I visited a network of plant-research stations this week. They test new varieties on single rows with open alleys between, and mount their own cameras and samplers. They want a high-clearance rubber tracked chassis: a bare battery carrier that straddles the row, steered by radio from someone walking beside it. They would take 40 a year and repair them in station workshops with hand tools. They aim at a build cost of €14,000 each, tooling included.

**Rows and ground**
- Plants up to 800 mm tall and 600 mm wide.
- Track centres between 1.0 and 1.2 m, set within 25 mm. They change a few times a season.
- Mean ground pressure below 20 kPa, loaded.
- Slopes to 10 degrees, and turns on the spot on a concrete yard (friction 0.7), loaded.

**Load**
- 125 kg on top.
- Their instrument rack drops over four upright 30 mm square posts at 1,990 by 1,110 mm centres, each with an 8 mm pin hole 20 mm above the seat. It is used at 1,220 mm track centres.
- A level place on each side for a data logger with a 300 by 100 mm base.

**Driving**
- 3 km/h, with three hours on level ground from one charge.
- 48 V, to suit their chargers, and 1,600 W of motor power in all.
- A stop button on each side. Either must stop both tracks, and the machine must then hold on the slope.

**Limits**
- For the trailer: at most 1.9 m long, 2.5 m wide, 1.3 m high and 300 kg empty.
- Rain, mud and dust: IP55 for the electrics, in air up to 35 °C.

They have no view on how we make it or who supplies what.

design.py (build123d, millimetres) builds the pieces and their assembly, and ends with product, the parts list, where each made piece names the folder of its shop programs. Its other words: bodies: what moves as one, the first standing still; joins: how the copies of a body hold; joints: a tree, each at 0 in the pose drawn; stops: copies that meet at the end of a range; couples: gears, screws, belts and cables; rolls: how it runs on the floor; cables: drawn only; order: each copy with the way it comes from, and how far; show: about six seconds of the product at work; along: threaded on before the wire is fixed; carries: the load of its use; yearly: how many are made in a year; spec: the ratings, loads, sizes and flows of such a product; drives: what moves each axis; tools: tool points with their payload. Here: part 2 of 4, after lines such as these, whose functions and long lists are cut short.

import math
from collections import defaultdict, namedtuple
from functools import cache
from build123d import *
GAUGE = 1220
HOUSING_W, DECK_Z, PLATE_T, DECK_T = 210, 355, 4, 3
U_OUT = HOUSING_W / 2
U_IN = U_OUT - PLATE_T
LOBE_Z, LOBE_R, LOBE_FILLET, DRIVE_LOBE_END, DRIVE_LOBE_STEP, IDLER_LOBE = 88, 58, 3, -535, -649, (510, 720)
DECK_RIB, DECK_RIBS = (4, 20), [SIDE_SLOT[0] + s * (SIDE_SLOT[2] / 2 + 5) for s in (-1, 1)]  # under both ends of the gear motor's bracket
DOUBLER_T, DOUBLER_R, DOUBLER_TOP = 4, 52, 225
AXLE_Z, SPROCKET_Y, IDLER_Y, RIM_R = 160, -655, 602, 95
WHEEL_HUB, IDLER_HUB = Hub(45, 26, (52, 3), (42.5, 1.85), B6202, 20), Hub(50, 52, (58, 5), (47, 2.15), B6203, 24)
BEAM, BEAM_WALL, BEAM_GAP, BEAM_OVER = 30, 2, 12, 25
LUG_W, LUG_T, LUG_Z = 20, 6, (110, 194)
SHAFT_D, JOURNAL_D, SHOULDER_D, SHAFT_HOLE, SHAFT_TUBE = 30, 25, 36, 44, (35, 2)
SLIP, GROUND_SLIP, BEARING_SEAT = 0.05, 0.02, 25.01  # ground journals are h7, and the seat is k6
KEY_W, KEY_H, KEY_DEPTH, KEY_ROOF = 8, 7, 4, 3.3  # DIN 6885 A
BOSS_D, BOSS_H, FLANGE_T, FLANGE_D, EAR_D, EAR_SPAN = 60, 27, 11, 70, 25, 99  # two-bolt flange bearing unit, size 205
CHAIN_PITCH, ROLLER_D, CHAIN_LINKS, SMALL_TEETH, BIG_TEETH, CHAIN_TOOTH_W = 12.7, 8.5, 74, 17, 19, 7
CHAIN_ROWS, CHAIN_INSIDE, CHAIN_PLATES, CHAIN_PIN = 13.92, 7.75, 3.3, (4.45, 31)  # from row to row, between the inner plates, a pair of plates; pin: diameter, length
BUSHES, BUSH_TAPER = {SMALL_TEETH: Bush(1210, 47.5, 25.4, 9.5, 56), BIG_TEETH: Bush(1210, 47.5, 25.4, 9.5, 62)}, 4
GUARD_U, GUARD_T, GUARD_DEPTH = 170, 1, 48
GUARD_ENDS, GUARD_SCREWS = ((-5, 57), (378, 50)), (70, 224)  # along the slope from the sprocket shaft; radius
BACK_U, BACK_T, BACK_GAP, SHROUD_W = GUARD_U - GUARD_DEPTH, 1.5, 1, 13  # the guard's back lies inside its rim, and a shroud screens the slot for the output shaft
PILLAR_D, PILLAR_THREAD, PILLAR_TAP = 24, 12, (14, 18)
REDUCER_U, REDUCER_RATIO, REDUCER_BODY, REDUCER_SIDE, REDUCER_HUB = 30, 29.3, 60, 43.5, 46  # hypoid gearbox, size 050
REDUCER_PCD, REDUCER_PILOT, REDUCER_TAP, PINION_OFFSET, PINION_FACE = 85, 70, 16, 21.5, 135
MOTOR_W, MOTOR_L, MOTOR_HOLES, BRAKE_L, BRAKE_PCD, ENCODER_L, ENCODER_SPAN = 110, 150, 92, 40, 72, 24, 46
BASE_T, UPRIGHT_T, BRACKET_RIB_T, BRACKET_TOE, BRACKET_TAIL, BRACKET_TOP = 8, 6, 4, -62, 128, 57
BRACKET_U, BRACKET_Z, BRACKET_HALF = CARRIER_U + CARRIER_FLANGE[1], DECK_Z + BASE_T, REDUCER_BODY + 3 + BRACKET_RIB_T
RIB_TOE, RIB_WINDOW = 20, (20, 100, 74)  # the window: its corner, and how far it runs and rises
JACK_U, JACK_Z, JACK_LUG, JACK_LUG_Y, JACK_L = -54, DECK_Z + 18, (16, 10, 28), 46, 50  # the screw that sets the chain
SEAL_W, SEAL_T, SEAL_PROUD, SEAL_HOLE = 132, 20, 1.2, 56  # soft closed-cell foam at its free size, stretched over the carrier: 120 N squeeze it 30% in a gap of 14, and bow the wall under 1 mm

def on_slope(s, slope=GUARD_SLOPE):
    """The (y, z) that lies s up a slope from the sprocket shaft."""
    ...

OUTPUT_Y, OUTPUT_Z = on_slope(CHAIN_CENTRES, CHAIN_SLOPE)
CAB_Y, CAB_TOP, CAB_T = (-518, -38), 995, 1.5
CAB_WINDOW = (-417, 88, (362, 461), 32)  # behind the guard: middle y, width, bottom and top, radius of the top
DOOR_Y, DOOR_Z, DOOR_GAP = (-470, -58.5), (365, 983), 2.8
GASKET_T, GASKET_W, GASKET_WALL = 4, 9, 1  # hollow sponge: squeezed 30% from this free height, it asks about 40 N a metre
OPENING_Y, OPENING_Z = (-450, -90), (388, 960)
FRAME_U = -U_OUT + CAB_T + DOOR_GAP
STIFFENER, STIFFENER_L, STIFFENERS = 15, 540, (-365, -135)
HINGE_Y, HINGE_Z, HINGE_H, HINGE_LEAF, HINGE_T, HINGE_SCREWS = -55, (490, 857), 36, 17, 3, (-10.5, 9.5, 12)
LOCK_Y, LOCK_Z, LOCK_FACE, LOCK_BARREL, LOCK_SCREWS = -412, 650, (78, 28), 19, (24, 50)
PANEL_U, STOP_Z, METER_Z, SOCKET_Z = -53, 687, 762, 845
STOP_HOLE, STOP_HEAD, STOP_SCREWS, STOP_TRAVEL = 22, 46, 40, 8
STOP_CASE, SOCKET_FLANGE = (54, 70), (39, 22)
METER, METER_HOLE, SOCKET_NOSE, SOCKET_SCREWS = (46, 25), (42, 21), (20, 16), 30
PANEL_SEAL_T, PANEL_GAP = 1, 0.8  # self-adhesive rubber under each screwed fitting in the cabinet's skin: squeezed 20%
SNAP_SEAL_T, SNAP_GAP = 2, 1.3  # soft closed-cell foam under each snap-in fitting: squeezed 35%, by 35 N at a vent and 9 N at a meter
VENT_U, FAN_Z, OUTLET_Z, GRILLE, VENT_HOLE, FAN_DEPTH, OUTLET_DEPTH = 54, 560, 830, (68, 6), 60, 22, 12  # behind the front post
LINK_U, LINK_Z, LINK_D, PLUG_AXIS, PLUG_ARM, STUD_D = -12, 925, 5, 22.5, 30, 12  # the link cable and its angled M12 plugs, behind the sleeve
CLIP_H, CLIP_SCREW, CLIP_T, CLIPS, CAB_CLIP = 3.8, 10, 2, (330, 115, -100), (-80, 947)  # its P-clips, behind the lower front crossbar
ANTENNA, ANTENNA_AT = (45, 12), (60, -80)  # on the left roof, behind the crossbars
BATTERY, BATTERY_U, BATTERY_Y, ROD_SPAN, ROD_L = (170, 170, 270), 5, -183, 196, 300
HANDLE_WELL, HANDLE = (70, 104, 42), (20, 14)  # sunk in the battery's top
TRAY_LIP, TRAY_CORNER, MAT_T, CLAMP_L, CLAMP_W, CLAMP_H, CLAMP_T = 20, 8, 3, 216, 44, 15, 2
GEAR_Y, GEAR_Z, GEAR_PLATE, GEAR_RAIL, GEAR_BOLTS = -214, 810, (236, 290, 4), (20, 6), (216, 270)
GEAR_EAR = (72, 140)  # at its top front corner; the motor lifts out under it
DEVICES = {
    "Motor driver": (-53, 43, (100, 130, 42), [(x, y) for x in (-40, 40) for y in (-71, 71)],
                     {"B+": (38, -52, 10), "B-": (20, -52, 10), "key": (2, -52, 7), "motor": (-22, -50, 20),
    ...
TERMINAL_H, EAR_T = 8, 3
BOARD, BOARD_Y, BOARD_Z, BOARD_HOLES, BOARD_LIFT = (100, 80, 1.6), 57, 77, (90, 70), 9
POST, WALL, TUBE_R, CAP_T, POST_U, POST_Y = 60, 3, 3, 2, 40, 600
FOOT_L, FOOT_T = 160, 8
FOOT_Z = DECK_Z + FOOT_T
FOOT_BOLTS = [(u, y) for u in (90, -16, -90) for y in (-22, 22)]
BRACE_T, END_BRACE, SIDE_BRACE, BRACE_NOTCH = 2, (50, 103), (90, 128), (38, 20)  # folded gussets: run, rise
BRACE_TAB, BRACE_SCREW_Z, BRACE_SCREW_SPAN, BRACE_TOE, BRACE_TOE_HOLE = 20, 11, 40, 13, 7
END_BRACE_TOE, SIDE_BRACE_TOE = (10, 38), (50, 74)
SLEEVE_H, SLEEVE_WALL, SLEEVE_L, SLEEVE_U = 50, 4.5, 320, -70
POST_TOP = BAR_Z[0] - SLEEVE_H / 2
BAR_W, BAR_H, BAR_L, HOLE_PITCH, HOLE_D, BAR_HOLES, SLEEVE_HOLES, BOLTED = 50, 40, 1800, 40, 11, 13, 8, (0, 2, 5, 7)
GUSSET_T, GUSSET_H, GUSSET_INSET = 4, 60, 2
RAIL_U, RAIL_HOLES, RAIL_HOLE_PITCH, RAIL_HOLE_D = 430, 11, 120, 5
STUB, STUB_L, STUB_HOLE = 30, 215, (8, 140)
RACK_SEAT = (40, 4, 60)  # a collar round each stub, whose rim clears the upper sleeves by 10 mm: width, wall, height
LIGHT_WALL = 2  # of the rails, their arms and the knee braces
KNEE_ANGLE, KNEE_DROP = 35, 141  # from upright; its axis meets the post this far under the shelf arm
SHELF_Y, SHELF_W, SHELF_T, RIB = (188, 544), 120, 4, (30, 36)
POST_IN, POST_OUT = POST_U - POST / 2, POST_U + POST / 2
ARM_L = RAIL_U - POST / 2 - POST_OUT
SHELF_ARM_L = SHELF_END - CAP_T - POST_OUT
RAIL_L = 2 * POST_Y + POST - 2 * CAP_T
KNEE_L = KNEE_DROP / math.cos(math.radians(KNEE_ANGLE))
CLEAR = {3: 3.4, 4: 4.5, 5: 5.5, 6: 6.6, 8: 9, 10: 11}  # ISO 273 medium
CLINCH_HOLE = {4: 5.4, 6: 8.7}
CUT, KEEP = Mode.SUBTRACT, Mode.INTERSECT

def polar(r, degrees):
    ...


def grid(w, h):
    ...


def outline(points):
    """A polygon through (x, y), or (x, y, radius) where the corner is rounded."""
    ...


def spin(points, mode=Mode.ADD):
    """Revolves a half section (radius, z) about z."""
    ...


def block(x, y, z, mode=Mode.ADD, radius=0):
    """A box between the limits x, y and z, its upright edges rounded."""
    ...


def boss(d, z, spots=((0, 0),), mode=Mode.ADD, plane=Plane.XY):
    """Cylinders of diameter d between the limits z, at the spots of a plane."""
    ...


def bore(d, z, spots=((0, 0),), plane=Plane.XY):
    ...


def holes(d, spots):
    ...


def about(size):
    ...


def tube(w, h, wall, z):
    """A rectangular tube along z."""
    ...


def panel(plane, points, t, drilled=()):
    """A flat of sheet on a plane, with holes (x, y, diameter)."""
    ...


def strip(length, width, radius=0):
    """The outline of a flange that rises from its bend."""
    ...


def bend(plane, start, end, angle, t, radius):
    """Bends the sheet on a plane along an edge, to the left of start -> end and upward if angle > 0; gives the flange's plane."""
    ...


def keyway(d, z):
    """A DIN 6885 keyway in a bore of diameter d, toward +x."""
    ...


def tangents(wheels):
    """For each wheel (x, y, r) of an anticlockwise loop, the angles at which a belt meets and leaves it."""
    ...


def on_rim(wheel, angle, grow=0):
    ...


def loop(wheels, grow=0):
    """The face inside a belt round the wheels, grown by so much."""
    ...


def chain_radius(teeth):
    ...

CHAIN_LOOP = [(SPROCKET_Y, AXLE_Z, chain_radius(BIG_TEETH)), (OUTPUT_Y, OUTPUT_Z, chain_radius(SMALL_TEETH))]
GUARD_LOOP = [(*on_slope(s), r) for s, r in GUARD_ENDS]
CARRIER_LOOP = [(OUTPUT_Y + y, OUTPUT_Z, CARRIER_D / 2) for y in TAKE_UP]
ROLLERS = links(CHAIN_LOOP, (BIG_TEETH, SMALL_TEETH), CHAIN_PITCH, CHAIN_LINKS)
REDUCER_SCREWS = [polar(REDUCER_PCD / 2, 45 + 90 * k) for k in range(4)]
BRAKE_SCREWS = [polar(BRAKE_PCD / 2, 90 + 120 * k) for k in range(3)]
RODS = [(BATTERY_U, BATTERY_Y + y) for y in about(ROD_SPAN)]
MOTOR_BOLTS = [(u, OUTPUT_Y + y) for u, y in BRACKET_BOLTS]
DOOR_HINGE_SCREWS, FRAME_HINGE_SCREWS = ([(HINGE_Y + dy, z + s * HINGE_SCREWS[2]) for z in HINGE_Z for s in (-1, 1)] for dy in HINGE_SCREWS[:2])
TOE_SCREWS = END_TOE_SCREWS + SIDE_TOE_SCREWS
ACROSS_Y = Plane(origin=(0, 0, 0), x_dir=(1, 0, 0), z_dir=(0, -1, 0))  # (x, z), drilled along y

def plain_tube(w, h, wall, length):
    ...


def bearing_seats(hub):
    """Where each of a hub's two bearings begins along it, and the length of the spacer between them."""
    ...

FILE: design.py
def make_bracket_rib():
    """From the upright to the base's toe, where the jack screw bears on it; its corner is cut off for the weld."""
    run, rise, (corner, window_run, window_rise) = BRACKET_U - BRACKET_TOE - 2, OUTPUT_Z + BRACKET_TOP - BRACKET_Z - 8, RIB_WINDOW
    with BuildPart() as part:
        with BuildSketch():
            add(outline([(5, 0), (run, 0), (run, RIB_TOE), (4, rise), (0, rise), (0, 5)]))
            add(outline([(corner, corner, 5), (window_run, corner, 5), (corner, window_rise, 5)]), mode=CUT)
        extrude(amount=BRACKET_RIB_T / 2, both=True)
    return part.part


def make_shaft_seal():
    """A foam pad on the bracket's upright, round the bearing carrier. It bears on the cabinet's wall all round the window, and slides there when the chain is set."""
    with BuildPart() as part:
        with BuildSketch():
            add(frame_of(about(SEAL_W), (DECK_Z - OUTPUT_Z, BRACKET_TOP - 2), 4))
            holes(SEAL_HOLE, [(0, 0)])
            holes(15, REDUCER_SCREWS)
        extrude(amount=SEAL_T / 2, both=True)
    return part.part


def make_guard_face():
    with BuildPart() as part:
        extrude(loop(GUARD_LOOP), GUARD_T / 2, dir=(0, 0, 1), both=True)
        bore(CLEAR[6], about(GUARD_T), [on_slope(s) for s in GUARD_SCREWS])
    return part.part


RIM_W, RIM_SEAM = GUARD_DEPTH - GUARD_T, 0.3


def hoop(wheels, grow, t, width):
    """One strip, rolled round both ends and butt-welded in the middle of the underside. Its outside is the wheels' loop, grown by so much."""
    angle = tangents(wheels)[0][1]
    with BuildPart() as part:
        extrude(loop(wheels, grow), width / 2, dir=(0, 0, 1), both=True)
        extrude(loop(wheels, grow - t), width, dir=(0, 0, 1), both=True, mode=CUT)
        with Locations(Pos((on_rim(wheels[0], angle, grow) + on_rim(wheels[1], angle, grow)) / 2) * Rot(0, 0, angle)):
            Box(4 * t, RIM_SEAM, 2 * width, mode=CUT)
    return part.part


def make_guard_rim():
    return hoop(GUARD_LOOP, 0, GUARD_T, RIM_W)


def make_guard_back():
    """It shuts the guard round the flange unit's boss and the bearing carrier, and stays on when the guard is taken off."""
    with BuildPart() as part:
        with BuildSketch():
            add(loop(GUARD_LOOP, -GUARD_T - BACK_GAP))
            add(loop(CARRIER_LOOP, BACK_GAP), mode=CUT)
            holes(BOSS_D + 2 * BACK_GAP, [(SPROCKET_Y, AXLE_Z)])
            holes(PILLAR_THREAD + 1, [on_slope(s) for s in GUARD_SCREWS])
        extrude(amount=BACK_T / 2, both=True)
    return part.part


SHROUD_GROW = 2 * BACK_GAP + BACK_T


def make_guard_shroud():
    """It ends 4 mm from the cabinet's wall."""
    return hoop(CARRIER_LOOP, SHROUD_GROW, BACK_T, SHROUD_W)


def make_chain():
    pins, between, outer = [(p.X, p.Y) for p, _ in ROLLERS], CHAIN_ROWS - CHAIN_INSIDE, (CHAIN_ROWS + CHAIN_INSIDE) / 2
    with BuildPart() as part:
        with BuildSketch(mode=Mode.PRIVATE) as plates:
            add(loop(CHAIN_LOOP, 4))
            add(loop(CHAIN_LOOP, -4), mode=CUT)
            with Locations(*pins):
                Circle(5.9)
        for z, t in ((-outer - CHAIN_PLATES, CHAIN_PLATES), (-between / 2, between), (outer, CHAIN_PLATES)):
            extrude(Plane.XY.offset(z) * plates.sketch.face(), t, dir=(0, 0, 1))
        boss(ROLLER_D, about(2 * outer + 1), pins)
        boss(CHAIN_PIN[0], about(CHAIN_PIN[1]), pins)
    return part.part


def taper(bush, mode):
    """A bush's cone, and the two screws that lie half in it and half in the hub."""
    spin([(0, 0), (bush.d / 2 - bush.length * math.tan(math.radians(BUSH_TAPER)), 0), (bush.d / 2, bush.length), (0, bush.length)], mode)
    spots = [(0, s * (bush.d / 2 - 0.5)) for s in (-1, 1)]
    boss(bush.screw, (0.4 * bush.length, bush.length), spots, mode)
    return spots


def chain_sprocket(teeth):
    r, bush = chain_radius(teeth), BUSHES[teeth]
    with BuildPart() as part:
        with BuildSketch(Plane.XY, Plane.XY.offset(CHAIN_ROWS)):
            Circle(r + 4)
            with PolarLocations(r, teeth):
                Circle(ROLLER_D / 2 + 0.1, mode=CUT)
                Polygon((-2, -3.8), (5, -7), (5, 7), (-2, 3.8), mode=CUT)
        extrude(amount=CHAIN_TOOTH_W)
        boss(bush.hub, (0, bush.length))
        taper(bush, CUT)
    return part.part


def taper_bush(teeth):
    """Slit, and drawn as its screws have closed it on the shaft."""
    bush = BUSHES[teeth]
    with BuildPart() as part:
        spots = taper(bush, Mode.ADD)
        bore(JOURNAL_D - GROUND_SLIP, (0, bush.length))
        keyway(JOURNAL_D, (0, bush.length))
        block((-bush.d, 0), about(1.5), (0, bush.length), CUT)
        bore(bush.screw / 2, (bush.length - 4, bush.length), spots)
    return part.part


PINION, PINION_Z = [(0, PINION_OFFSET)], (37.5, 100)


def make_reducer_case():
    """Helical and hypoid gearbox, size 050: output along x, input upright."""
    body, (tip, neck) = REDUCER_BODY, PINION_Z
    with BuildPart() as part:
        extrude(Plane.YZ * frame_of((-body, body), (-body, neck), 10), 38, both=True)
        boss(100, about(2 * REDUCER_SIDE), plane=Plane.YZ)
        chamfer([edge for face in part.faces().filter_by(Axis.X) for edge in face.outer_wire().edges()], 2)
        boss(REDUCER_PILOT, about(2 * REDUCER_HUB), plane=Plane.YZ)
        boss(66, (neck, PINION_FACE), PINION)
        block(about(MOTOR_W), (PINION_OFFSET - MOTOR_W / 2, PINION_OFFSET + MOTOR_W / 2), (PINION_FACE - 12, PINION_FACE), radius=8)
        bore(40.1, about(100), plane=Plane.YZ)
        bore(78, about(24.2), plane=Plane.YZ)
        bore(22.1, (tip - 0.1, neck), PINION)
        bore(32.1, (neck - 0.1, PINION_FACE), PINION)
        bore(36.2, (neck + 4.9, neck + 15.1), PINION)
        bore(95.05, (PINION_FACE - 4, PINION_FACE), PINION)
        bore(8, (PINION_FACE - 12, PINION_FACE), [(x, PINION_OFFSET + y) for x, y in grid(MOTOR_HOLES, MOTOR_HOLES)])
        for way in (-1, 1):
            bore(8, (way * (REDUCER_SIDE - REDUCER_TAP), way * REDUCER_SIDE), REDUCER_SCREWS, Plane.YZ)
    return part.part


def make_reducer_wheel():
    with BuildPart() as part:
        boss(40, about(2 * REDUCER_HUB))
        boss(76, about(24))
        bore(JOURNAL_D, about(2 * REDUCER_HUB))
        keyway(JOURNAL_D, about(2 * REDUCER_HUB))
    return part.part


def make_reducer_pinion():
    tip, neck = PINION_Z
    with BuildPart() as part:
        boss(22, (tip, neck))
        boss(32, (neck, PINION_FACE - 5))
        boss(36, (neck + 5, neck + 15))
        bore(19, (neck + 2, PINION_FACE))
        block(about(6), (0, 12.3), (neck + 2, PINION_FACE), CUT)
    return part.part


MOTOR_PLUGS = {"power": (-10, -72, 20), "hall": (13, -72, 14)}


def make_motor_stator():
    with BuildPart() as part:
        block(about(MOTOR_W), about(MOTOR_W), (0, 10), radius=8)
        a, b = MOTOR_W / 2, 22
        extrude(outline([(a, -b), (a, b), (b, a), (-b, a), (-a, b), (-a, -b), (-b, -a), (b, -a)]), MOTOR_L, dir=(0, 0, 1))
        boss(95, (-3, 0))
        block((-b, b), (-86, -a + 10), (95, 130), radius=4)
        for x, y, d in MOTOR_PLUGS.values():
            boss(d, (130, 130 + TERMINAL_H), [(x, y)])
        bore(20.1, (-3, MOTOR_L))
        bore(57, (19.9, MOTOR_L - 19.9))
        bore(CLEAR[8], (0, 10), grid(MOTOR_HOLES, MOTOR_HOLES))
        bore(4, (MOTOR_L - 12, MOTOR_L), BRAKE_SCREWS)
    return part.part


def make_motor_rotor():
    """With its key at the nose, and flats at the tail for the brake disc and the encoder."""
    with BuildPart() as part:
        boss(18.97, (-31, -3))
        boss(20, (-3, MOTOR_L))
        boss(56, (20, MOTOR_L - 20))
        boss(14, (MOTOR_L, MOTOR_L + 20))
        boss(8, (MOTOR_L, MOTOR_L + BRAKE_L + 16))
        block(about(6), (0, 12), (-29, -7))
        block(about(16), (6, 8), (MOTOR_L, MOTOR_L + 20), CUT)
        block(about(16), (3.5, 5), (MOTOR_L + 20, MOTOR_L + BRAKE_L + 16), CUT)
    return part.part


def d_bore(d, flat, z):
    with BuildSketch(Plane.XY.offset(z[0]), mode=Mode.PRIVATE) as sketch:
        Circle(d / 2)
        with Locations((0, flat + d / 2)):
            Rectangle(d, d, mode=CUT)
    extrude(sketch.sketch, z[1] - z[0], mode=CUT)


def make_brake_body():
    with BuildPart() as part:
        boss(84, (0, BRAKE_L))
        block(about(14), (-52, -38), (14, 28))
        bore(22, (0, BRAKE_L))
        bore(61, (3.9, 12.1))
        bore(CLEAR[4], (0, BRAKE_L), BRAKE_SCREWS)
        bore(3, (BRAKE_L - 8, BRAKE_L), [(x, 0) for x in about(ENCODER_SPAN)])
    return part.part


def make_brake_disc():
    with BuildPart() as part:
        boss(60, (4, 12))
        boss(21, (1, 19))
        d_bore(14.04, 6.02, (0, 20))
    return part.part


def make_encoder_body():
    with BuildPart() as part:
        boss(38, (0, ENCODER_L))
        block(about(ENCODER_SPAN + 9), about(12), (0, 2), radius=4)
        block(about(12), (-28, -16), (8, 20))
        bore(14.1, (0, 19))
        bore(30, (7.9, 10.1))
        bore(CLEAR[3], (0, 2), [(x, 0) for x in about(ENCODER_SPAN)])
    return part.part


def make_encoder_disc():
    with BuildPart() as part:
        boss(14, (1, 17))
        boss(29, (8, 10))
        d_bore(8.04, 3.52, (0, 18))
    return part.part


# ================================================================ cabinet
CAB_BEND = 2 * CAB_T
CAB_H = CAB_TOP - CAB_T - DECK_Z


def socket_mouth(grow=0):
    w, h = SOCKET_NOSE[0] / 2 + grow, SOCKET_NOSE[1] / 2 + grow
    return outline([(-w, -h, 1), (w, -h, 1), (w, h, 6), (-w, h, 6)])


def make_cabinet_right():
    """Drawn in (u, y, z): the outboard wall and both end walls."""
    (y0, y1), depth = CAB_Y, U_OUT - CAB_BEND - FRAME_U - CAB_T
    back = Plane((U_OUT, 0, 0), x_dir=(0, -1, 0), z_dir=(-1, 0, 0))
    a, b, top = -y1 + CAB_BEND, -y0 - CAB_BEND, DECK_Z + CAB_H
    middle, w, (sill, crown), radius = CAB_WINDOW
    front = Plane((0, y0, 0), x_dir=(1, 0, 0), z_dir=(0, -1, 0))
    with BuildPart() as part:
        panel(back, [(a, DECK_Z), (b, DECK_Z), (b, top), (a, top)], CAB_T)
        for start, end in (((a, DECK_Z), (a, top)), ((b, top), (b, DECK_Z))):
            panel(bend(back, start, end, 90, CAB_T, CAB_T), strip(CAB_H, depth), CAB_T)
        with BuildSketch(back):
            with Locations((-middle, 0)):
                add(outline([(-w / 2, sill, 1), (w / 2, sill, 1), (w / 2, crown, radius), (-w / 2, crown, radius)]))
        extrude(amount=CAB_T, mode=CUT)
        with BuildSketch(front):
            with Locations((PANEL_U, STOP_Z)):
                Circle(STOP_HOLE / 2 + 0.15)
                with GridLocations(STOP_SCREWS, 0, 2, 1):
                    Circle(CLEAR[4] / 2)
            with Locations((PANEL_U, METER_Z)):
                Rectangle(METER_HOLE[0] + 0.2, METER_HOLE[1] + 0.2)
            with Locations((PANEL_U, SOCKET_Z)):
                add(socket_mouth(0.15))
                with GridLocations(SOCKET_SCREWS, 0, 2, 1):
                    Circle(CLEAR[3] / 2)
            with Locations((LINK_U, LINK_Z)):
                Circle(STUD_D / 2 + 0.15)
            with Locations((VENT_U, FAN_Z), (VENT_U, OUTLET_Z)):
                Rectangle(VENT_HOLE + 0.2, VENT_HOLE + 0.2)
        extrude(amount=-CAB_T, mode=CUT)
    return part.part


def make_cabinet_left():
    with BuildPart() as part:
        add(make_cabinet_right())
        bore(CLINCH_HOLE[4], (-CAB_Y[0] - CAB_T, -CAB_Y[0]), [(CAB_CLIP[0], CAB_CLIP[1] + CLIP_SCREW)], ACROSS_Y)
        mirror(about=Plane.YZ, mode=Mode.REPLACE)
    return part.part


def frame_of(y, z, radius):
    return outline([(y[0], z[0], radius), (y[1], z[0], radius), (y[1], z[1], radius), (y[0], z[1], radius)])


def make_cabinet_roof():
    with BuildPart() as part:
        extrude(outline([(FRAME_U, CAB_Y[0]), (U_OUT, CAB_Y[0], CAB_BEND), (U_OUT, CAB_Y[1], CAB_BEND), (FRAME_U, CAB_Y[1])]), CAB_T / 2, both=True)
    return part.part


def make_antenna_roof():
    with BuildPart() as part:
        add(make_cabinet_roof())
        bore(STUD_D + 0.3, about(CAB_T), [ANTENNA_AT])
    return part.part


def make_door_frame():
    with BuildPart() as part:
        with BuildSketch():
            with Locations((sum(CAB_Y) / 2, DECK_Z + CAB_H / 2)):
                Rectangle(CAB_Y[1] - CAB_Y[0], CAB_H)
            add(frame_of(OPENING_Y, OPENING_Z, 8), mode=CUT)
            holes(CLINCH_HOLE[4], FRAME_HINGE_SCREWS)
        extrude(amount=CAB_T / 2, both=True)
    return part.part


def make_door():
    with BuildPart() as part:
        with BuildSketch():
            add(frame_of(DOOR_Y, DOOR_Z, 3))
            holes(CLINCH_HOLE[4], DOOR_HINGE_SCREWS)
            holes(LOCK_BARREL + 0.4, [(LOCK_Y, LOCK_Z)])
            holes(CLEAR[4], [(LOCK_Y, LOCK_Z + z) for z in LOCK_SCREWS])
        extrude(amount=CAB_T / 2, both=True)
    return part.part


def make_door_stiffener():
    with BuildPart() as part:
        flat = STIFFENER - CAB_BEND
        panel(Plane.XY, [(0, -STIFFENER_L / 2), (flat, -STIFFENER_L / 2), (flat, STIFFENER_L / 2), (0, STIFFENER_L / 2)], CAB_T)
        panel(bend(Plane.XY, (0, -STIFFENER_L / 2), (0, STIFFENER_L / 2), 90, CAB_T, CAB_T), strip(STIFFENER_L, flat), CAB_T)
    return part.part


def make_door_gasket():
    """A hollow D-section on z = 0, laid round the opening, with a breathing hole on its inner side. It is drawn as the shut door flattens it, its crown pressed into the frame."""
    w, h, t = GASKET_W / 2, DOOR_GAP + 0.55, GASKET_WALL
    x, y = ((end - start) / 2 + w + 3 for start, end in (OPENING_Y, OPENING_Z))
    with BuildPart() as part:
        with BuildSketch(Plane.XZ.shift_origin((x, 0, 0))):
            add(outline([(-w, 0), (w, 0), (w, h, 1.2 * t), (-w, h, 1.2 * t)]))
            add(frame_of((t - w, w - t), (t, h - t), 0.2 * t), mode=CUT)
        sweep(path=outline([(x, 0), (x, y, 16), (-x, y, 16), (-x, -y, 16), (x, -y, 16)]).wire())
        bore(0.6, (x - w - 1, x), [(20, h / 2)], Plane.YZ)
    return part.part


def hinge_leaf(way, thickness, screw_x, knuckles):
    """A leaf under z = 0, with the pin along y."""
    with BuildPart() as part:
        block(sorted((way * 3.2, way * HINGE_LEAF)), about(HINGE_H), (-thickness, 0), radius=2)
        for y in knuckles:
            boss(6, y, plane=ACROSS_Y)
            block(sorted((0, way * 6)), y, (-HINGE_T, 0))
        if way > 0:
            boss(3, about(HINGE_H), plane=ACROSS_Y)
        else:
            bore(3.1, about(HINGE_H), plane=ACROSS_Y)
        with Locations(*[(screw_x, s * HINGE_SCREWS[2]) for s in (-1, 1)]):
            CounterSinkHole(CLEAR[4] / 2, 4.5, counter_sink_angle=90)
    return part.part


def make_hinge_frame_leaf():
    return hinge_leaf(1, HINGE_T + CAB_T + DOOR_GAP, HINGE_SCREWS[1], [(-HINGE_H / 2, -7), (7, HINGE_H / 2)])


def make_hinge_door_leaf():
    return hinge_leaf(-1, HINGE_T, HINGE_SCREWS[0], [(-6.9, 6.9)])


def panel_seal(face, openings, t=PANEL_SEAL_T):
    with BuildPart() as part:
        with BuildSketch():
            add(face)
            add(openings, mode=CUT)
        extrude(amount=t)
    return part.part


LOCK_DEPTH = PANEL_GAP + 2 * CAB_T + DOOR_GAP
LOCK_OUTLINE = Pos(0, LOCK_SCREWS[0]) * SlotOverall(*LOCK_FACE, rotation=90)
CAM_L, CAM_W, CAM_T, CAM_RAMP = 50, 18, 3, (7, 2.6)  # the ramp: run, rise


def make_lock_gasket():
    return panel_seal(LOCK_OUTLINE, [Circle(LOCK_BARREL / 2 + 0.2), *[Pos(0, y) * Circle(CLEAR[4] / 2) for y in LOCK_SCREWS]])


def make_lock_body():
    with BuildPart() as part:
        extrude(LOCK_OUTLINE, 8)
        fillet(part.edges().group_by(Axis.Z)[-1], 2)
        boss(LOCK_BARREL, (0.1 - LOCK_DEPTH, 0))
        bore(12.1, (-LOCK_DEPTH, 8))
        bore(15.1, (3, 8))
        bore(4, (0, 6.5), [(0, y) for y in LOCK_SCREWS])
    return part.part


def make_lock_cylinder():
    with BuildPart() as part:
        boss(15, (3, 8))
        boss(12, (-LOCK_DEPTH, 3))
        block(about(7), about(7), (-LOCK_DEPTH - 2.8, -LOCK_DEPTH))
        block(about(1.5), about(8), (4, 8), CUT)
        bore(5, (-LOCK_DEPTH - 3, 1))
    return part.part


def make_lock_cam():
    """Ramps on both flanks and on the tip draw the door onto its gasket."""
    (run, rise), half, top = CAM_RAMP, CAM_W / 2, -LOCK_DEPTH
    with BuildPart() as part:
        block((-CAM_L, half), about(CAM_W), (top - CAM_T, top), radius=3)
        block(about(7.05), about(7.05), (top - CAM_T, top), CUT)
        for way in (-1, 1):
            extrude(Plane.YZ.offset(-CAM_L) * outline([(way * (half - run), top), (way * half, top), (way * half, top - rise)]), 30, dir=(1, 0, 0), mode=CUT)
        extrude(Plane.XZ * outline([(run - CAM_L, top), (-CAM_L, top), (-CAM_L, top - rise)]), half, both=True, mode=CUT)
    return part.part


STOP_POLES = {"in": (-14, -16, 10), "out": (14, -16, 10), "aux": (0, 20, 10)}
STOP_DEPTH = 55


def make_stop_gasket():
    return panel_seal(RectangleRounded(*STOP_CASE, 5), [Circle(STOP_HOLE / 2 + 0.15), *[Pos(x, 0) * Circle(CLEAR[4] / 2) for x in about(STOP_SCREWS)]])


def make_stop_switch():
    """Its case lies under z = 0; its nose takes the 22 mm hole."""
    with BuildPart() as part:
        block(*map(about, STOP_CASE), (-STOP_DEPTH, 0), radius=5)
        boss(STOP_HOLE, (0, 15))
        for x, y, d in STOP_POLES.values():
            boss(d, (-STOP_DEPTH - TERMINAL_H, -STOP_DEPTH), [(x, y)])
        bore(10.1, (-15, 15))
        bore(16.2, (-15 - STOP_TRAVEL, -11))
        bore(4, (-10, 0), [(x, 0) for x in about(STOP_SCREWS)])
    return part.part


KNOB_Z = 15 + STOP_TRAVEL


def make_stop_plunger():
    with BuildPart() as part:
        spin([(0, -15), (8, -15), (8, -11), (5, -11), (5, KNOB_Z), (4, KNOB_Z), (4, KNOB_Z + 9), (0, KNOB_Z + 9)])
    return part.part


def make_stop_knob():
    with BuildPart() as part:
        spin([(0, KNOB_Z), (STOP_HEAD / 2, KNOB_Z, 1), (STOP_HEAD / 2, KNOB_Z + 14, 4), (0, KNOB_Z + 16)])
        bore(8, (KNOB_Z, KNOB_Z + 11))
    return part.part


METER_POLES = {"+": (-8, 0, 4), "-": (8, 0, 4)}


def make_meter_gasket():
    return panel_seal(RectangleRounded(*METER, 1), [Rectangle(METER_HOLE[0] + 0.2, METER_HOLE[1] + 0.2)], SNAP_SEAL_T)


def snap_barbs(w, h):
    """A barb on a springy wall at each side of a case that passes a panel's hole."""
    for way in (-1, 1):
        extrude(Plane.XZ * outline([(way * w, -SNAP_GAP - CAB_T), (way * (w + 0.6), -SNAP_GAP - CAB_T), (way * w, -8)]), h / 2, both=True)
        block(sorted((way * (w - 2.5), way * (w - 1))), (-h, h), (-30, -0.5), CUT)


def make_battery_meter():
    w, h = METER_HOLE[0] / 2, METER_HOLE[1] / 2
    with BuildPart() as part:
        block(about(METER[0]), about(METER[1]), (0, 2), radius=1)
        block((-w, w), (-h, h), (-20, 0))
        block(about(METER[0] - 10), about(METER[1] - 9), (1.6, 2), CUT)
        snap_barbs(w, h)
        for x, y, d in METER_POLES.values():
            boss(d, (-20 - TERMINAL_H, -20), [(x, y)])
    return part.part


FAN_POLES, FAN_POLE_Z = {"+": (-22, 22, 4), "-": (22, 22, 4)}, -FAN_DEPTH - 4


def make_vent_gasket():
    return panel_seal(RectangleRounded(GRILLE[0], GRILLE[0], 2), [Rectangle(VENT_HOLE + 0.2, VENT_HOLE + 0.2)], SNAP_SEAL_T)


def vent(depth):
    size, h = GRILLE
    block(about(size), about(size), (0, h), radius=2)
    block(about(VENT_HOLE), about(VENT_HOLE), (-depth, 0))
    for y in range(-24, 25, 8):
        extrude(Plane.YZ * outline([(y - 5, h), (y, h), (y + 4, 1), (y - 1, 1)]), VENT_HOLE / 2 - 1, both=True, mode=CUT)
    snap_barbs(VENT_HOLE / 2, VENT_HOLE / 2)
    bore(52, (-depth, -6))


def make_filter_fan():
    with BuildPart() as part:
        vent(FAN_DEPTH)
        boss(24, (-FAN_DEPTH, -6))
        with Locations((0, 0, -FAN_DEPTH / 2 - 3)), PolarLocations(18, 7):
            Box(14, 1, 14, rotation=(45, 0, 0))
        for x, y, d in FAN_POLES.values():
            boss(d, (FAN_POLE_Z, -FAN_DEPTH), [(x, y)])
    return part.part


def make_outlet_filter():
    with BuildPart() as part:
        vent(OUTLET_DEPTH)
    return part.part


SOCKET_POLES = {"+": (-5, -3, 4), "-": (5, -3, 4), "pilot": (0, 3, 4)}


def make_socket_gasket():
    return panel_seal(RectangleRounded(*SOCKET_FLANGE, 6), [socket_mouth(0.15), *[Pos(x, 0) * Circle(CLEAR[3] / 2) for x in about(SOCKET_SCREWS)]])


def make_charge_socket():
    with BuildPart() as part:
        extrude(Plane.XY.offset(-20) * socket_mouth(), 20 + PANEL_GAP + CAB_T, dir=(0, 0, 1))
        block(*map(about, SOCKET_FLANGE), (-7, 0), radius=6)
        extrude(Plane.XY.offset(-12) * socket_mouth(-0.8), 20, dir=(0, 0, 1), mode=CUT)
        boss(2, (-12, 0), [pole[:2] for pole in SOCKET_POLES.values()])
        bore(3, (-7, 0), [(x, 0) for x in about(SOCKET_SCREWS)])
        for x, y, d in SOCKET_POLES.values():
            boss(d, (-20 - TERMINAL_H, -20), [(x, y)])
    return part.part


def make_socket_cap():
    with BuildPart() as part:
        with BuildSketch():
            Ellipse(20, 12)
        extrude(amount=2)
        block(about(22), (-9, 13), (0, 6), radius=3)
        bore(CLEAR[3], (0, 2), [(x, 0) for x in about(SOCKET_SCREWS)])
    return part.part


BATTERY_POLES = {"+": (-50, -55, 12), "-": (-50, 55, 12)}


def make_battery():
    w, l, h = BATTERY
    with BuildPart() as part:
        block(about(w), about(l), (0, h), radius=8)
        chamfer(part.edges().group_by(Axis.Z)[0], 2)
        block(about(HANDLE_WELL[0]), about(HANDLE_WELL[1]), (h - HANDLE_WELL[2], h), CUT, radius=10)
        extrude(Plane.XZ * frame_of(about(HANDLE[0]), (h - HANDLE[1], h), 5), HANDLE_WELL[1] / 2, both=True)
        for x, y, d in BATTERY_POLES.values():
            boss(d, (h, h + TERMINAL_H), [(x, y)])
    return part.part

def make_battery_tray():
    """A pan with open corners."""
    x, y = (size / 2 + 0.5 - CAB_T for size in BATTERY[:2])
    corners = [Vector(-x, -y), Vector(x, -y), Vector(x, y), Vector(-x, y)]
    lips = [(a + (b - a).normalized() * TRAY_CORNER, b - (b - a).normalized() * TRAY_CORNER) for a, b in zip(corners, corners[1:] + corners[:1])]
    with BuildPart() as part:
        panel(Plane.XY, [(p.X, p.Y) for lip in lips for p in lip], CAB_T)
        for a, b in lips:
            panel(bend(Plane.XY, (b.X, b.Y), (a.X, a.Y), 90, CAB_T, CAB_T), strip((b - a).length, TRAY_LIP - CAB_BEND, 3), CAB_T)
    return part.part


def make_battery_mat():
    with BuildPart() as part:
        block(about(BATTERY[0] - 2), about(BATTERY[1] - 2), (0, MAT_T), radius=8)
    return part.part


def make_battery_clamp():
    """A folded channel along y, with a hole for each battery rod."""
    x, y = CLAMP_W / 2 - 2 * CLAMP_T, CLAMP_L / 2
    with BuildPart() as part:
        panel(Plane.XY, [(-x, -y), (x, -y), (x, y), (-x, y)], CLAMP_T, [(0, s, CLEAR[6]) for s in about(ROD_SPAN)])
        for s in (-1, 1):
            panel(bend(Plane.XY, (s * x, s * y), (s * x, -s * y), 90, CLAMP_T, CLAMP_T), strip(CLAMP_L, CLAMP_H - 2 * CLAMP_T, 3), CLAMP_T)
    return part.part


GEAR_M4 = sorted({(GEAR_Y + y + a, GEAR_Z + z + b) for y, z, _, screws, _ in DEVICES.values() for a, b in screws})
GEAR_M3 = [(GEAR_Y + BOARD_Y + a, GEAR_Z + BOARD_Z + b) for a, b in grid(*BOARD_HOLES)]
GEAR_M5 = [(GEAR_Y + a, GEAR_Z + b) for a, b in grid(*GEAR_BOLTS)]


def make_gear_rail():
    with BuildPart() as part:
        block(about(GEAR_RAIL[0]), (0, GEAR_RAIL[1]), about(GEAR_PLATE[1]))
        bore(5, (-GEAR_RAIL[1], 0), [(0, z) for z in about(GEAR_BOLTS[1])], ACROSS_Y)
    return part.part


def make_gear_plate():
    """Drawn in (y, z). It spreads the driver's heat and gives it to the air, which passes on both its sides."""
    (y0, y1), (z0, z1), (ear_w, ear_h) = about(GEAR_PLATE[0]), about(GEAR_PLATE[1]), GEAR_EAR
    with BuildPart() as part:
        with BuildSketch():
            with Locations((GEAR_Y, GEAR_Z)):
                add(outline([(y, z, 5) for y, z in ((y0, z0), (y1, z0), (y1, z1), (y0 - ear_w, z1), (y0 - ear_w, z1 - ear_h), (y0, z1 - ear_h))]))
            holes(CLEAR[6], GEAR_M5)
            holes(4, GEAR_M4)
            holes(3, GEAR_M3)
        extrude(amount=GEAR_PLATE[2] / 2, both=True)
    return part.part


def device(name):
    """A bought unit of switchgear: a case on an eared base, with its terminals and keyed sockets as bosses on the face"""
    _, _, (w, h, depth), screws, terminals = DEVICES[name]
    with BuildPart() as part:
        block(about(w), about(h), (0, depth), radius=3)
        block(about(max(w, 2 * max(x for x, _ in screws) + 10)), about(max(h, 2 * max(y for _, y in screws) + 10)), (0, EAR_T), radius=3)
        bore(CLEAR[4], (0, EAR_T), screws)
        for x, y, d in terminals.values():
            boss(d, (depth, depth + TERMINAL_H), [(x, y)])
        if name == "Motor driver":
            with Locations((0, 0, depth)), GridLocations(9, 0, 10, 1):
                Box(5, h - 64, 16, mode=CUT)
    return part.part


def make_control_board():
    with BuildPart() as part:
        with BuildSketch():
            RectangleRounded(*BOARD[:2], 3)
            holes(3.2, grid(*BOARD_HOLES))
        extrude(amount=BOARD[2])
    return part.part


# ================================================================ gantry: welded aluminium
def make_foot_plate():
    """Drawn in (u, y) about the post's station."""
    with BuildPart() as part:
        with BuildSketch():
            RectangleRounded(HOUSING_W, FOOT_L, 2)
            holes(CLEAR[8], FOOT_BOLTS)
            holes(5, TOE_SCREWS)
            holes(8, [(POST_U, 0)])  # vents and drains the post
        extrude(amount=FOOT_T / 2, both=True)
    return part.part


POST_PILOT = 4
POST_PILOTS = [[(x, rise + BRACE_SCREW_Z) for x in about(BRACE_SCREW_SPAN)] for _, rise in (END_BRACE, SIDE_BRACE)]


def make_post():
    with BuildPart() as part:
        tube(POST, POST, WALL, (0, POST_TOP - FOOT_Z))
        bore(POST_PILOT, about(POST), POST_PILOTS[0], ACROSS_Y)
        bore(POST_PILOT, (-POST / 2, 0), POST_PILOTS[1], Plane.YZ)
    return part.part


def foot_brace(size, toe, notch=None):
    """A folded gusset against the post's face x = 0, on the foot plate z = 0: top tab, sloping web, two cheeks and their toes."""
    (run, rise), t = size, BRACE_T
    half, lean = POST / 2 - 2 * t, math.atan2(run - t, rise)
    tab = Plane((0, 0, rise), x_dir=(0, 1, 0), z_dir=(1, 0, 0))
    with BuildPart() as part:
        panel(tab, [(-half, 0), (half, 0), (half, BRACE_TAB, 3), (-half, BRACE_TAB, 3)], t, [(x, BRACE_SCREW_Z, CLEAR[5]) for x in about(BRACE_SCREW_SPAN)])
        web = bend(tab, (half, 0), (-half, 0), math.degrees(lean), t, t)
        length = (web.origin.Z - 0.3) / math.cos(lean)
        panel(web, strip(2 * half, length), t)
        first, last = 8, length - 6
        for x, a, b, s in ((0, first, last, 1), (2 * half, last, first, -1)):
            cheek = bend(web, (x, a), (x, b), -90, t, t)
            local = lambda x, z: tuple(cheek.to_local_coords(Vector(x, cheek.origin.Y, z)))[:2]
            top, tip = (cheek.from_local_coords((d, 0)) for d in (0, last - first)[::s])
            heel = [(0.5, notch[1]), (notch[0], notch[1]), (notch[0], 2 * t + 1)] if notch else [(0.5, 2 * t + 1)]
            edge = [(top.X, top.Z), (0.5, top.Z - (top.X - 0.5) * math.tan(lean)), *heel, (toe[0], 2 * t + 1), (toe[0], 2 * t), (toe[1], 2 * t), (toe[1], 2 * t + 1),
                    (tip.X - 2, 2 * t + 1), (tip.X, tip.Z)]
            panel(cheek, [local(*p) for p in edge], t)
            ends = [local(x, 2 * t) for x in toe[::-s]]
            foot = bend(cheek, *ends[::-1], 90, t, t)
            panel(foot, strip(toe[1] - toe[0], BRACE_TOE, 3), t, [((toe[1] - toe[0]) / 2, BRACE_TOE_HOLE, CLEAR[5])])
    return part.part


def make_end_brace():
    return foot_brace(END_BRACE, END_BRACE_TOE)


def make_side_brace():
    return foot_brace(SIDE_BRACE, SIDE_BRACE_TOE, BRACE_NOTCH)


SLEEVE_STATIONS = [(k + 0.5) * HOLE_PITCH for k in range(SLEEVE_HOLES)]
BAR_STATIONS = [end * (BAR_L / 2 - (k + 0.5) * HOLE_PITCH) for end in (-1, 1) for k in range(BAR_HOLES)]
RAIL_STATIONS = [(k - (RAIL_HOLES - 1) / 2) * RAIL_HOLE_PITCH for k in range(RAIL_HOLES)]


def make_sleeve():
    with BuildPart() as part:
        tube(SLEEVE_H, POST, SLEEVE_WALL, (0, SLEEVE_L))
        bore(HOLE_D, about(POST), [(0, z) for z in SLEEVE_STATIONS], ACROSS_Y)
    return part.part


def make_crossbar():
    with BuildPart() as part:
        tube(BAR_H, BAR_W, WALL, about(BAR_L - 2 * CAP_T))
        bore(HOLE_D, about(BAR_W), [(0, z) for z in BAR_STATIONS], ACROSS_Y)
    return part.part


CLIP_PILOTS = [(-CLIP_SCREW / 2, x) for x in CLIPS]


def make_link_crossbar():
    """The lower front crossbar, with pilot holes in its back for the link cable's clips."""
    with BuildPart() as part:
        add(make_crossbar())
        bore(POST_PILOT, (0, BAR_W / 2), CLIP_PILOTS, ACROSS_Y)
    return part.part


def cap(w, h):
    with BuildPart() as part:
        block(about(w), about(h), (0, CAP_T), radius=TUBE_R)
    return part.part


def make_crossbar_cap():
    return cap(BAR_H, BAR_W)


def make_tube_cap():
    return cap(POST, POST)


def make_top_arm():
    return plain_tube(POST, POST, LIGHT_WALL, ARM_L)


def make_arm_block():
    return plain_tube(POST, POST, WALL, POST)


def make_arm_tail():
    return plain_tube(POST, POST, WALL, POST_IN - SLEEVE_U)


def make_top_rail():
    with BuildPart() as part:
        tube(POST, POST, LIGHT_WALL, about(RAIL_L))
        bore(RAIL_HOLE_D, (0, POST / 2), [(0, z) for z in RAIL_STATIONS], Plane.YZ)
    return part.part


def make_stub():
    with BuildPart() as part:
        tube(STUB, STUB, BEAM_WALL, (0, STUB_L))
        bore(STUB_HOLE[0], about(STUB), [(0, STUB_HOLE[1])], Plane.YZ)
    return part.part


def make_rack_seat():
    """It stands on the top rail and the top arm, round the stub."""
    width, wall, height = RACK_SEAT
    return plain_tube(width, width, wall, height)


def make_shelf_arm():
    return plain_tube(POST, POST, LIGHT_WALL, SHELF_ARM_L)


def make_shelf_rail():
    return plain_tube(POST, POST, LIGHT_WALL, 2 * POST_Y - POST)


def make_knee_brace():
    """Mitred to the post at z = 0 and to the shelf arm at the top."""
    with BuildPart() as part:
        tube(POST, POST, LIGHT_WALL, (-POST, KNEE_L + POST))
        split(bisect_by=Plane((0, 0, 0), z_dir=(math.cos(math.radians(KNEE_ANGLE)), 0, math.sin(math.radians(KNEE_ANGLE)))), keep=Keep.TOP)
        split(bisect_by=Plane((0, 0, KNEE_L), z_dir=(-math.sin(math.radians(KNEE_ANGLE)), 0, math.cos(math.radians(KNEE_ANGLE)))), keep=Keep.BOTTOM)
    return part.part


def gusset(run, drop):
    """A triangle under the corner at the origin, its tips blunted."""
    with BuildPart() as part:
        extrude(outline([(0, 0), (0, -drop), (2, -drop), (run, -2), (run, 0)]), GUSSET_T / 2, both=True)
    return part.part


def make_outer_gusset():
    return gusset(SLEEVE_U + SLEEVE_L - POST_OUT, GUSSET_H)


def make_inner_gusset():
    return gusset(POST_IN - SLEEVE_U, GUSSET_H)


def make_shelf_rib():
    return gusset(*RIB)


def make_shelf_plate():
    with BuildPart() as part:
        block(about(SHELF_W), about(SHELF_Y[1] - SHELF_Y[0]), (0, SHELF_T), radius=3)
    return part.part


# ================================================================ standard parts
HEADS = {  # diameter or width across flats, height, width of the key
    "ISO4017": {8: (13, 5.3, 0), 10: (16, 6.4, 0)},
    "ISO4762": {3: (5.5, 3, 2.5), 4: (7, 4, 3), 5: (8.5, 5, 4), 6: (10, 6, 5), 8: (13, 8, 6)},
    "ISO7380": {3: (5.7, 1.65, 2), 4: (7.6, 2.2, 2.5), 5: (9.5, 2.75, 3), 6: (10.5, 3.3, 4), 8: (14, 4.4, 5), 10: (17.5, 5.5, 6)},
    "ISO10642": {4: (8.96, 2.48, 2.5), 5: (11.2, 3.1, 3)},
    "ISO4026": {6: (6, 0, 3)},
    "TAPPING": {4.8: (9.1, 3.9, 3)},
    "ROD": {6: (6, 0, 0)},
}
NUTS = {"ISO4032 M6": (6, 10, 5.2, 0), "ISO4032 M8": (8, 13, 6.8, 0), "ISO4035 M12": (12, 18, 6, 0), "ISO4035 M12x1.5": (12, 18, 6, 0),
        "ISO7040 M6": (6, 10, 5.2, 1.8), "ISO7040 M8": (8, 13, 6.8, 2.4), "ISO7040 M10": (10, 16, 8.4, 3), "ISO7040 M16": (16, 24, 14.8, 4.8)}  # thread, flats, height, collar
RINGS = {"ISO7089 M8": (8.4, 16, 1.6), "ISO7089 M12": (13, 24, 2.5), "ISO7089 M5": (5.3, 10, 1), "washer DIN 7349 M8, 8.4 x 21 x 4": (8.4, 21, 4), "ISO7089 M16": (17, 30, 3),
         "washer DIN 7349 M10, 10.5 x 25 x 4": (10.5, 25, 4), "shaft end washer 9 x 36 x 4": (9, 36, 4), "nylon spacer 3.2 x 6 x 9": (3.2, 6, BOARD_LIFT),
         "sealing washer 12 x 18 x 1": (STUD_D, 18, PANEL_SEAL_T)}
CLINCH, GROOVE_PLAY = {4: (7.9, 2), 6: (11, 4)}, 0.1


def hexagon(flats, z, mode=Mode.ADD):
    extrude(Plane.XY.offset(z[0]) * outline([polar(flats / math.sqrt(3), 60 * k) for k in range(6)]), z[1] - z[0], dir=(0, 0, 1), mode=mode)


def chamfered_hexagon(flats, height):
    hexagon(flats, (0, height))
    c = 0.07 * flats
    spin([(0, 0), (flats / 2 - 0.01, 0), (flats * 0.59, c), (flats * 0.59, height - c), (flats / 2 - 0.01, height), (0, height)], KEEP)


def screw_size(code):
    kind, size = code.split()
    return kind, *(float(v) for v in size.lstrip("M").split("x"))


def screw(code):
    kind, d, length = screw_size(code)
    head, height, key = HEADS[kind][d]
    r, top = head / 2, 0 if kind in ("ISO10642", "ISO4026") else height
    with BuildPart() as part:
        if kind == "ISO4017":
            chamfered_hexagon(head, height)
        tip = (0.5, 3.8) if kind == "TAPPING" else (d / 2 - 0.5, 0.5)
        crown = {"ISO4762": [(r, 0), (r, 0.9 * top), (0.9 * r, top)], "ISO7380": [(r, 0), (r, 0.15 * top), (0.78 * r, 0.68 * top), (0.42 * r, top)],
                 "TAPPING": [(r, 0), (r, 0.6 * top), (0.67 * r, top)], "ISO10642": [(r, 0)]}.get(kind, [])
        spin([(0, -length), (tip[0], -length), (d / 2, tip[1] - length), (d / 2, -height if kind == "ISO10642" else 0), *crown, (0, top if crown else 0)])
        if key:
            hexagon(key, (top - 0.5 * d, top), CUT)
    return part.part


def nut(code):
    d, flats, height, collar = NUTS[code]
    with BuildPart() as part:
        chamfered_hexagon(flats, height)
        if collar:
            spin([(0, height), (0.47 * flats, height), (0.4 * flats, height + collar), (0, height + collar)])
        bore(d, (0, height + collar))
    return part.part


def ring(inside, outside, height):
    with BuildPart() as part:
        boss(outside, (0, height))
        bore(inside, (0, height))
    return part.part


def clinch_nut(d):
    with BuildPart() as part:
        boss(CLINCH[d][0], (0, CLINCH[d][1]))
        boss(CLINCH_HOLE[d], (-0.9, 0))
        bore(d, (-1, CLINCH[d][1]))
    return part.part


@cache
def standard(code):
    if code in NUTS:
        return nut(code)
    if code in RINGS:
        return ring(*RINGS[code])
    return clinch_nut(int(code[-1])) if code.startswith("CLINCH") else screw(code)


def race(bearing, outer):
    d, outside, width = bearing
    shoulder = d + 0.32 * (outside - d)
    return ring(shoulder + 0.2, outside, width) if outer else ring(d, shoulder, width)


def circlip(groove, width):
    """DIN 471, as it sits in its groove, from z = 0 up; its lugs are left off"""
    d, t = groove[0], groove[1] - GROOVE_PLAY
    with BuildPart() as part:
        boss(d + 2 * width, (0, t))
        bore(d, (0, t))
        block((0, d), about(5), (0, t), CUT)
    return part.part


def key(length):
    with BuildPart() as part:
        with BuildSketch(Plane.YZ):
            SlotOverall(length, KEY_W, rotation=90)
        extrude(amount=KEY_H)
    return part.part


def make_cable_clip():
    """A lined P-clip on z = 0, round a cable along x."""
    with BuildPart() as part:
        boss(2 * CLIP_H, about(10), [(0, CLIP_H)], plane=Plane.YZ)
        block(about(10), (0, CLIP_SCREW + 5), (0, CLIP_T), radius=2)
        bore(LINK_D + 0.1, about(10), [(0, CLIP_H)], Plane.YZ)
        bore(CLEAR[5], (0, CLIP_T), [(0, CLIP_SCREW)])
    return part.part


STUD_L, LINK_NOSE, LINK_MOUTH = 12, 12, 5


def make_link_socket():
    """An M12 panel socket to IEC 61076-2-101, its mounting thread under z = 0."""
    with BuildPart() as part:
        hexagon(19, (0, 3.5))
        boss(STUD_D, (-STUD_L, 0))
        boss(14, (0, LINK_NOSE))
        bore(12, (LINK_MOUTH - 1, LINK_NOSE))
    return part.part


def make_link_plug():
    """As it sits in its socket, with the cable's arm along x."""
    with BuildPart() as part:
        boss(12, (LINK_MOUTH, LINK_NOSE))
        boss(15, (LINK_NOSE, PLUG_AXIS - 5.5))
        spin([(0, LINK_NOSE), (6, LINK_NOSE), (6, PLUG_AXIS + 5.5, 2), (0, PLUG_AXIS + 5.5)])
        boss(10, (0, PLUG_ARM), [(0, PLUG_AXIS)], plane=Plane.YZ)
    return part.part


def make_antenna():
    d, h = ANTENNA
    with BuildPart() as part:
        spin([(0, -STUD_L), (STUD_D / 2, -STUD_L), (STUD_D / 2, 0), (d / 2, 0), (d / 2 - 2, h, 4), (0, h)])
    return part.part


# ================================================================ where the pieces sit, and the order in which they get there
OUT, IN, AFT, FORE, UP, DOWN = (Vector(v) for v in ((1, 0, 0), (-1, 0, 0), (0, 1, 0), (0, -1, 0), (0, 0, 1), (0, 0, -1)))
SEATS, PLACE, BODIES = defaultdict(list), {}, {"frame": []}
JOINS, JOINTS, COUPLES, STOPS, DRIVES, CABLES, ROLLING, TOOLS = [], [], [], [], [], [], [], []

BLACK, ZINC, STAINLESS = "blackened steel", "zinc steel", "stainless steel"
# Nuts on bolts are lock nuts; pillar nuts and screws in tapped holes and clinch nuts are set with medium threadlocker, which also seals those that enter a cabinet.
# The bracket bolts go in dry, at 45 N m
FASTENERS = {
    "Deck clinch nut": ("CLINCH M6", ZINC), "Fender screw": ("ISO7380 M5x10", BLACK),
    "Bogie bolt": ("ISO4017 M8x16", BLACK), "Strip screw": ("ISO10642 M5x16", STAINLESS),
    "Wheel washer": ("washer DIN 7349 M8, 8.4 x 21 x 4", ZINC), "Wheel screw": ("ISO7380 M8x16", BLACK),
    "Idler washer": ("ISO7089 M16", ZINC), "Idler nut": ("ISO7040 M16", ZINC),
    "Tension screw": ("ISO4017 M8x90", BLACK), "Tension washer": ("ISO7089 M8", ZINC), "Yoke set screw": ("ISO4026 M6x10", BLACK),
    "Sprocket screw": ("ISO4762 M8x30", ZINC), "Pillar washer": ("ISO7089 M12", ZINC), "Pillar nut": ("ISO4035 M12", ZINC),
    "Flange screw": ("ISO7380 M10x35", BLACK), "Flange nut": ("ISO7040 M10", BLACK), "Ring set screw": ("ISO4026 M6x6", BLACK),
    "Deck screw": ("ISO4762 M8x25", BLACK), "Deck washer": ("ISO7089 M8", ZINC), "Deck nut": ("ISO7040 M8", BLACK),
    "Bracket bolt": ("ISO4017 M10x25", ZINC), "Bracket washer": ("washer DIN 7349 M10, 10.5 x 25 x 4", ZINC),
    "Jack screw": (f"ISO4017 M8x{JACK_L}", ZINC), "Jack nut": ("ISO4032 M8", ZINC),
    "Reducer screw": ("ISO7380 M8x30", ZINC), "Motor screw": ("ISO4762 M8x20", ZINC),
    "Brake screw": ("ISO4762 M4x50", ZINC), "Encoder screw": ("ISO4762 M3x8", ZINC),
    "Shaft washer": ("shaft end washer 9 x 36 x 4", ZINC), "Shaft screw": ("ISO4762 M8x20", ZINC), "Guard screw": ("ISO7380 M6x12", BLACK),
    "Hinge clinch nut": ("CLINCH M4", ZINC),
    "Frame leaf screw": ("ISO10642 M4x12", STAINLESS), "Door leaf screw": ("ISO10642 M4x6", STAINLESS),
    "Lock screw": ("ISO7380 M4x8", STAINLESS), "Cam screw": ("ISO7380 M5x8", STAINLESS), "Stop screw": ("ISO7380 M4x10", STAINLESS),
    "Socket screw": ("ISO7380 M3x8", BLACK), "Cap screw": ("ISO7380 M3x10", BLACK),
    "Panel washer": ("sealing washer 12 x 18 x 1", "black rubber"), "Panel nut": ("ISO4035 M12x1.5", ZINC),
    "Clip screw": ("TAPPING 4.8x9.5", STAINLESS), "Panel clip screw": ("ISO7380 M4x8", STAINLESS), "Clip clinch nut": ("CLINCH M4", ZINC),
    "Plate washer": ("ISO7089 M5", ZINC), "Plate screw": ("ISO4762 M5x10", ZINC), "Gear screw": ("ISO4762 M4x8", ZINC),
    "Board spacer": ("nylon spacer 3.2 x 6 x 9", "white plastic"), "Board screw": ("ISO4762 M3x14", ZINC),
    "Battery rod": (f"ROD M6x{ROD_L}", ZINC), "Rod nut": ("ISO4032 M6", ZINC), "Clamp nut": ("ISO7040 M6", ZINC),
    "Brace screw": ("TAPPING 4.8x13", BLACK), "Toe screw": ("ISO4762 M5x8", BLACK),
    "Sleeve bolt": ("ISO4017 M10x80", BLACK), "Sleeve nut": ("ISO7040 M10", BLACK),
}


def join(how, these, those):
    """Joins each of these copies to each of those."""
    JOINS.extend([a, b, how] for a in these for b in those)


class Half:
    """One half of the machine. Spots are (u, y, z); the left half mirrors them."""

    def __init__(self, side):
        self.side, self.sign = side, 1 if side == "right" else -1
        self.home = "frame" if side == "right" else "left half"

    def way(self, v):
        return Vector(self.sign * v.X, v.Y, v.Z)

    def at(self, u, y, z):
        return Vector(self.sign * (GAUGE / 2 + u), y, z)

    def body(self, name):
        return f"{self.side} {name}" if name else self.home

    def put(self, name, spots, axis=UP, across=None, even="y", body=None):
        """Seats copies with their z along axis and their x along across; even is the axis along which the piece is its own mirror image."""
        across = across or (AFT if axis.X else OUT)
        x, z = (self.way(v) * (self.sign if even == k else 1) for v, k in ((across, "x"), (axis, "z")))
        copies = []
        for spot in spots:
            SEATS[name].append(Plane(self.at(*spot), x, z).location)
            copies.append(f"{name}-{len(SEATS[name])}")
            PLACE[copies[-1]] = SEATS[name][-1]
        BODIES.setdefault(self.body(body), []).extend(copies)
        return copies

    def flat(self, name, spots, body=None):
        """Seats a piece that is drawn in (y, z)."""
        return self.put(name, spots, OUT, AFT, "z", body)

    def step(self, copies, way, travel):
        return {"put": copies, "from": self.way(way), "travel": travel}

    def by_way(self, copies, *moves):
        """The step for a way of several moves, listed from the seat outward."""
        return {"put": copies, "path": [self.way(move) for move in moves]}

    def fit(self, name, spots, axis, travel=None, body=None):
        """Seats standard parts, and gives the step that brings them in along their axis."""
        code = FASTENERS[name][0]
        return self.step(self.put(name, spots, axis, body=body), axis, travel or (screw_size(code)[2] + 3 if code.split()[0] in HEADS else 20))

    def group(self, name, first, steps, way, travel):
        """Builds a group aside on its first copies, then brings it in."""
        name = f"{self.side} {name}"
        return [{"group": name, "steps": [{"put": first}, *steps]}, self.step([f"@{name}"], way, travel)]

    def joint(self, name, spot, axis, on=None, kind="hinge", **more):
        turned = self.way(axis) * (1 if kind == "slide" else self.sign)
        JOINTS.append({"name": self.body(name), "type": kind, "on": self.body(on), "moves": self.body(name), "at": self.at(*spot), "axis": turned, **more})

    def couple(self, follows, drive, between, **more):
        COUPLES.append({"follows": self.body(follows), "drive": self.body(drive), "between": between, **more})

    def stop(self, joint, at, between):
        STOPS.append({"joint": self.body(joint), "at": at, "between": between})


def housing(h):
    h.deck = deck = h.put(f"Deck {h.side}", [(0, 0, DECK_Z)], even="x")
    h.plates = outer, inner = h.flat("Side plate", [(s * (U_IN + PLATE_T / 2), 0, 0) for s in (1, -1)])
    clinched = h.fit("Deck clinch nut", [(*p, DECK_Z - DECK_T) for p in RODS], DOWN)
    bosses = h.put("Deck boss", [(*p, DECK_Z - DECK_T) for p in MOTOR_BOLTS])
    ribs = h.flat("Deck rib", [(0, y, DECK_Z - DECK_T - DECK_RIB[1] / 2) for y in DECK_RIBS]) + h.put("Portal", [(0, -POST_Y, 0)], FORE, OUT, "x")
    doubler = h.flat("Bearing doubler", [(U_IN - DOUBLER_T / 2, 0, 0)])
    lugs = [h.put("Tension lug", [(s * (U_IN - LUG_W / 2), IDLER_LOBE[1] - LUG_T / 2, LUG_Z[0])], UP, OUT * s)[0] for s in (1, -1)]
    h.outer_lug = lugs[:1]
    pillars = h.put("Guard pillar", [(U_OUT, *on_slope(s)) for s in GUARD_SCREWS], OUT)
    on_top = h.put("Battery tray", [(BATTERY_U, BATTERY_Y, DECK_Z)]) + h.put("Jack lug", [(JACK_U, OUTPUT_Y + JACK_LUG_Y, DECK_Z)])
    join("weld", deck, h.plates + bosses + ribs + on_top)
    join("weld", ribs, h.plates)
    join("press", clinched["put"], deck)
    join("weld", doubler, [outer, ribs[-1]])
    join("weld", [outer], pillars + lugs[:1])
    join("weld", [inner], lugs[1:])
    return [{"put": deck}, clinched, h.step(bosses, DOWN, 20), h.step(ribs, DOWN, 20), h.step([outer], OUT, 20), h.step(doubler, FORE, 120), h.step([inner], IN, 20),
            h.step(lugs, AFT, 20), h.step(pillars, OUT, 20), h.step(on_top, UP, 20)]


def hubbed(h, kind, hub, wheel, back, axis, body, still=None):
    """The steps that give a plastic wheel its hub and bearings; back is where its back face lies, and the axle's body is still."""
    along = lambda z: [Vector(back) + axis * z]
    first, second, _ = bearing_seats(hub)
    barrel, clip = h.put(f"{kind} hub", along(0), axis, body=body), h.put(f"{kind} circlip", along(GROOVE_PLAY - hub.groove[1]), axis, body=body)
    races = [h.put(f"{kind} bearing outer", along(z), axis, body=body) + h.put(f"{kind} bearing inner", along(z), axis, body=still) for z in (first, second)]
    spacer = h.put("Wheel spacer" if hub is WHEEL_HUB else "Bearing spacer", along(first + hub.bearing[2]), axis, body=still)
    join("press", wheel + [outer for outer, _ in races], barrel)
    join("snap", clip, barrel)
    return [h.step(barrel, axis, 70), h.step(clip, -axis, 12), h.step(races[0], -axis, 20), h.step(spacer, axis, 60), h.step(races[1], axis, 20)]
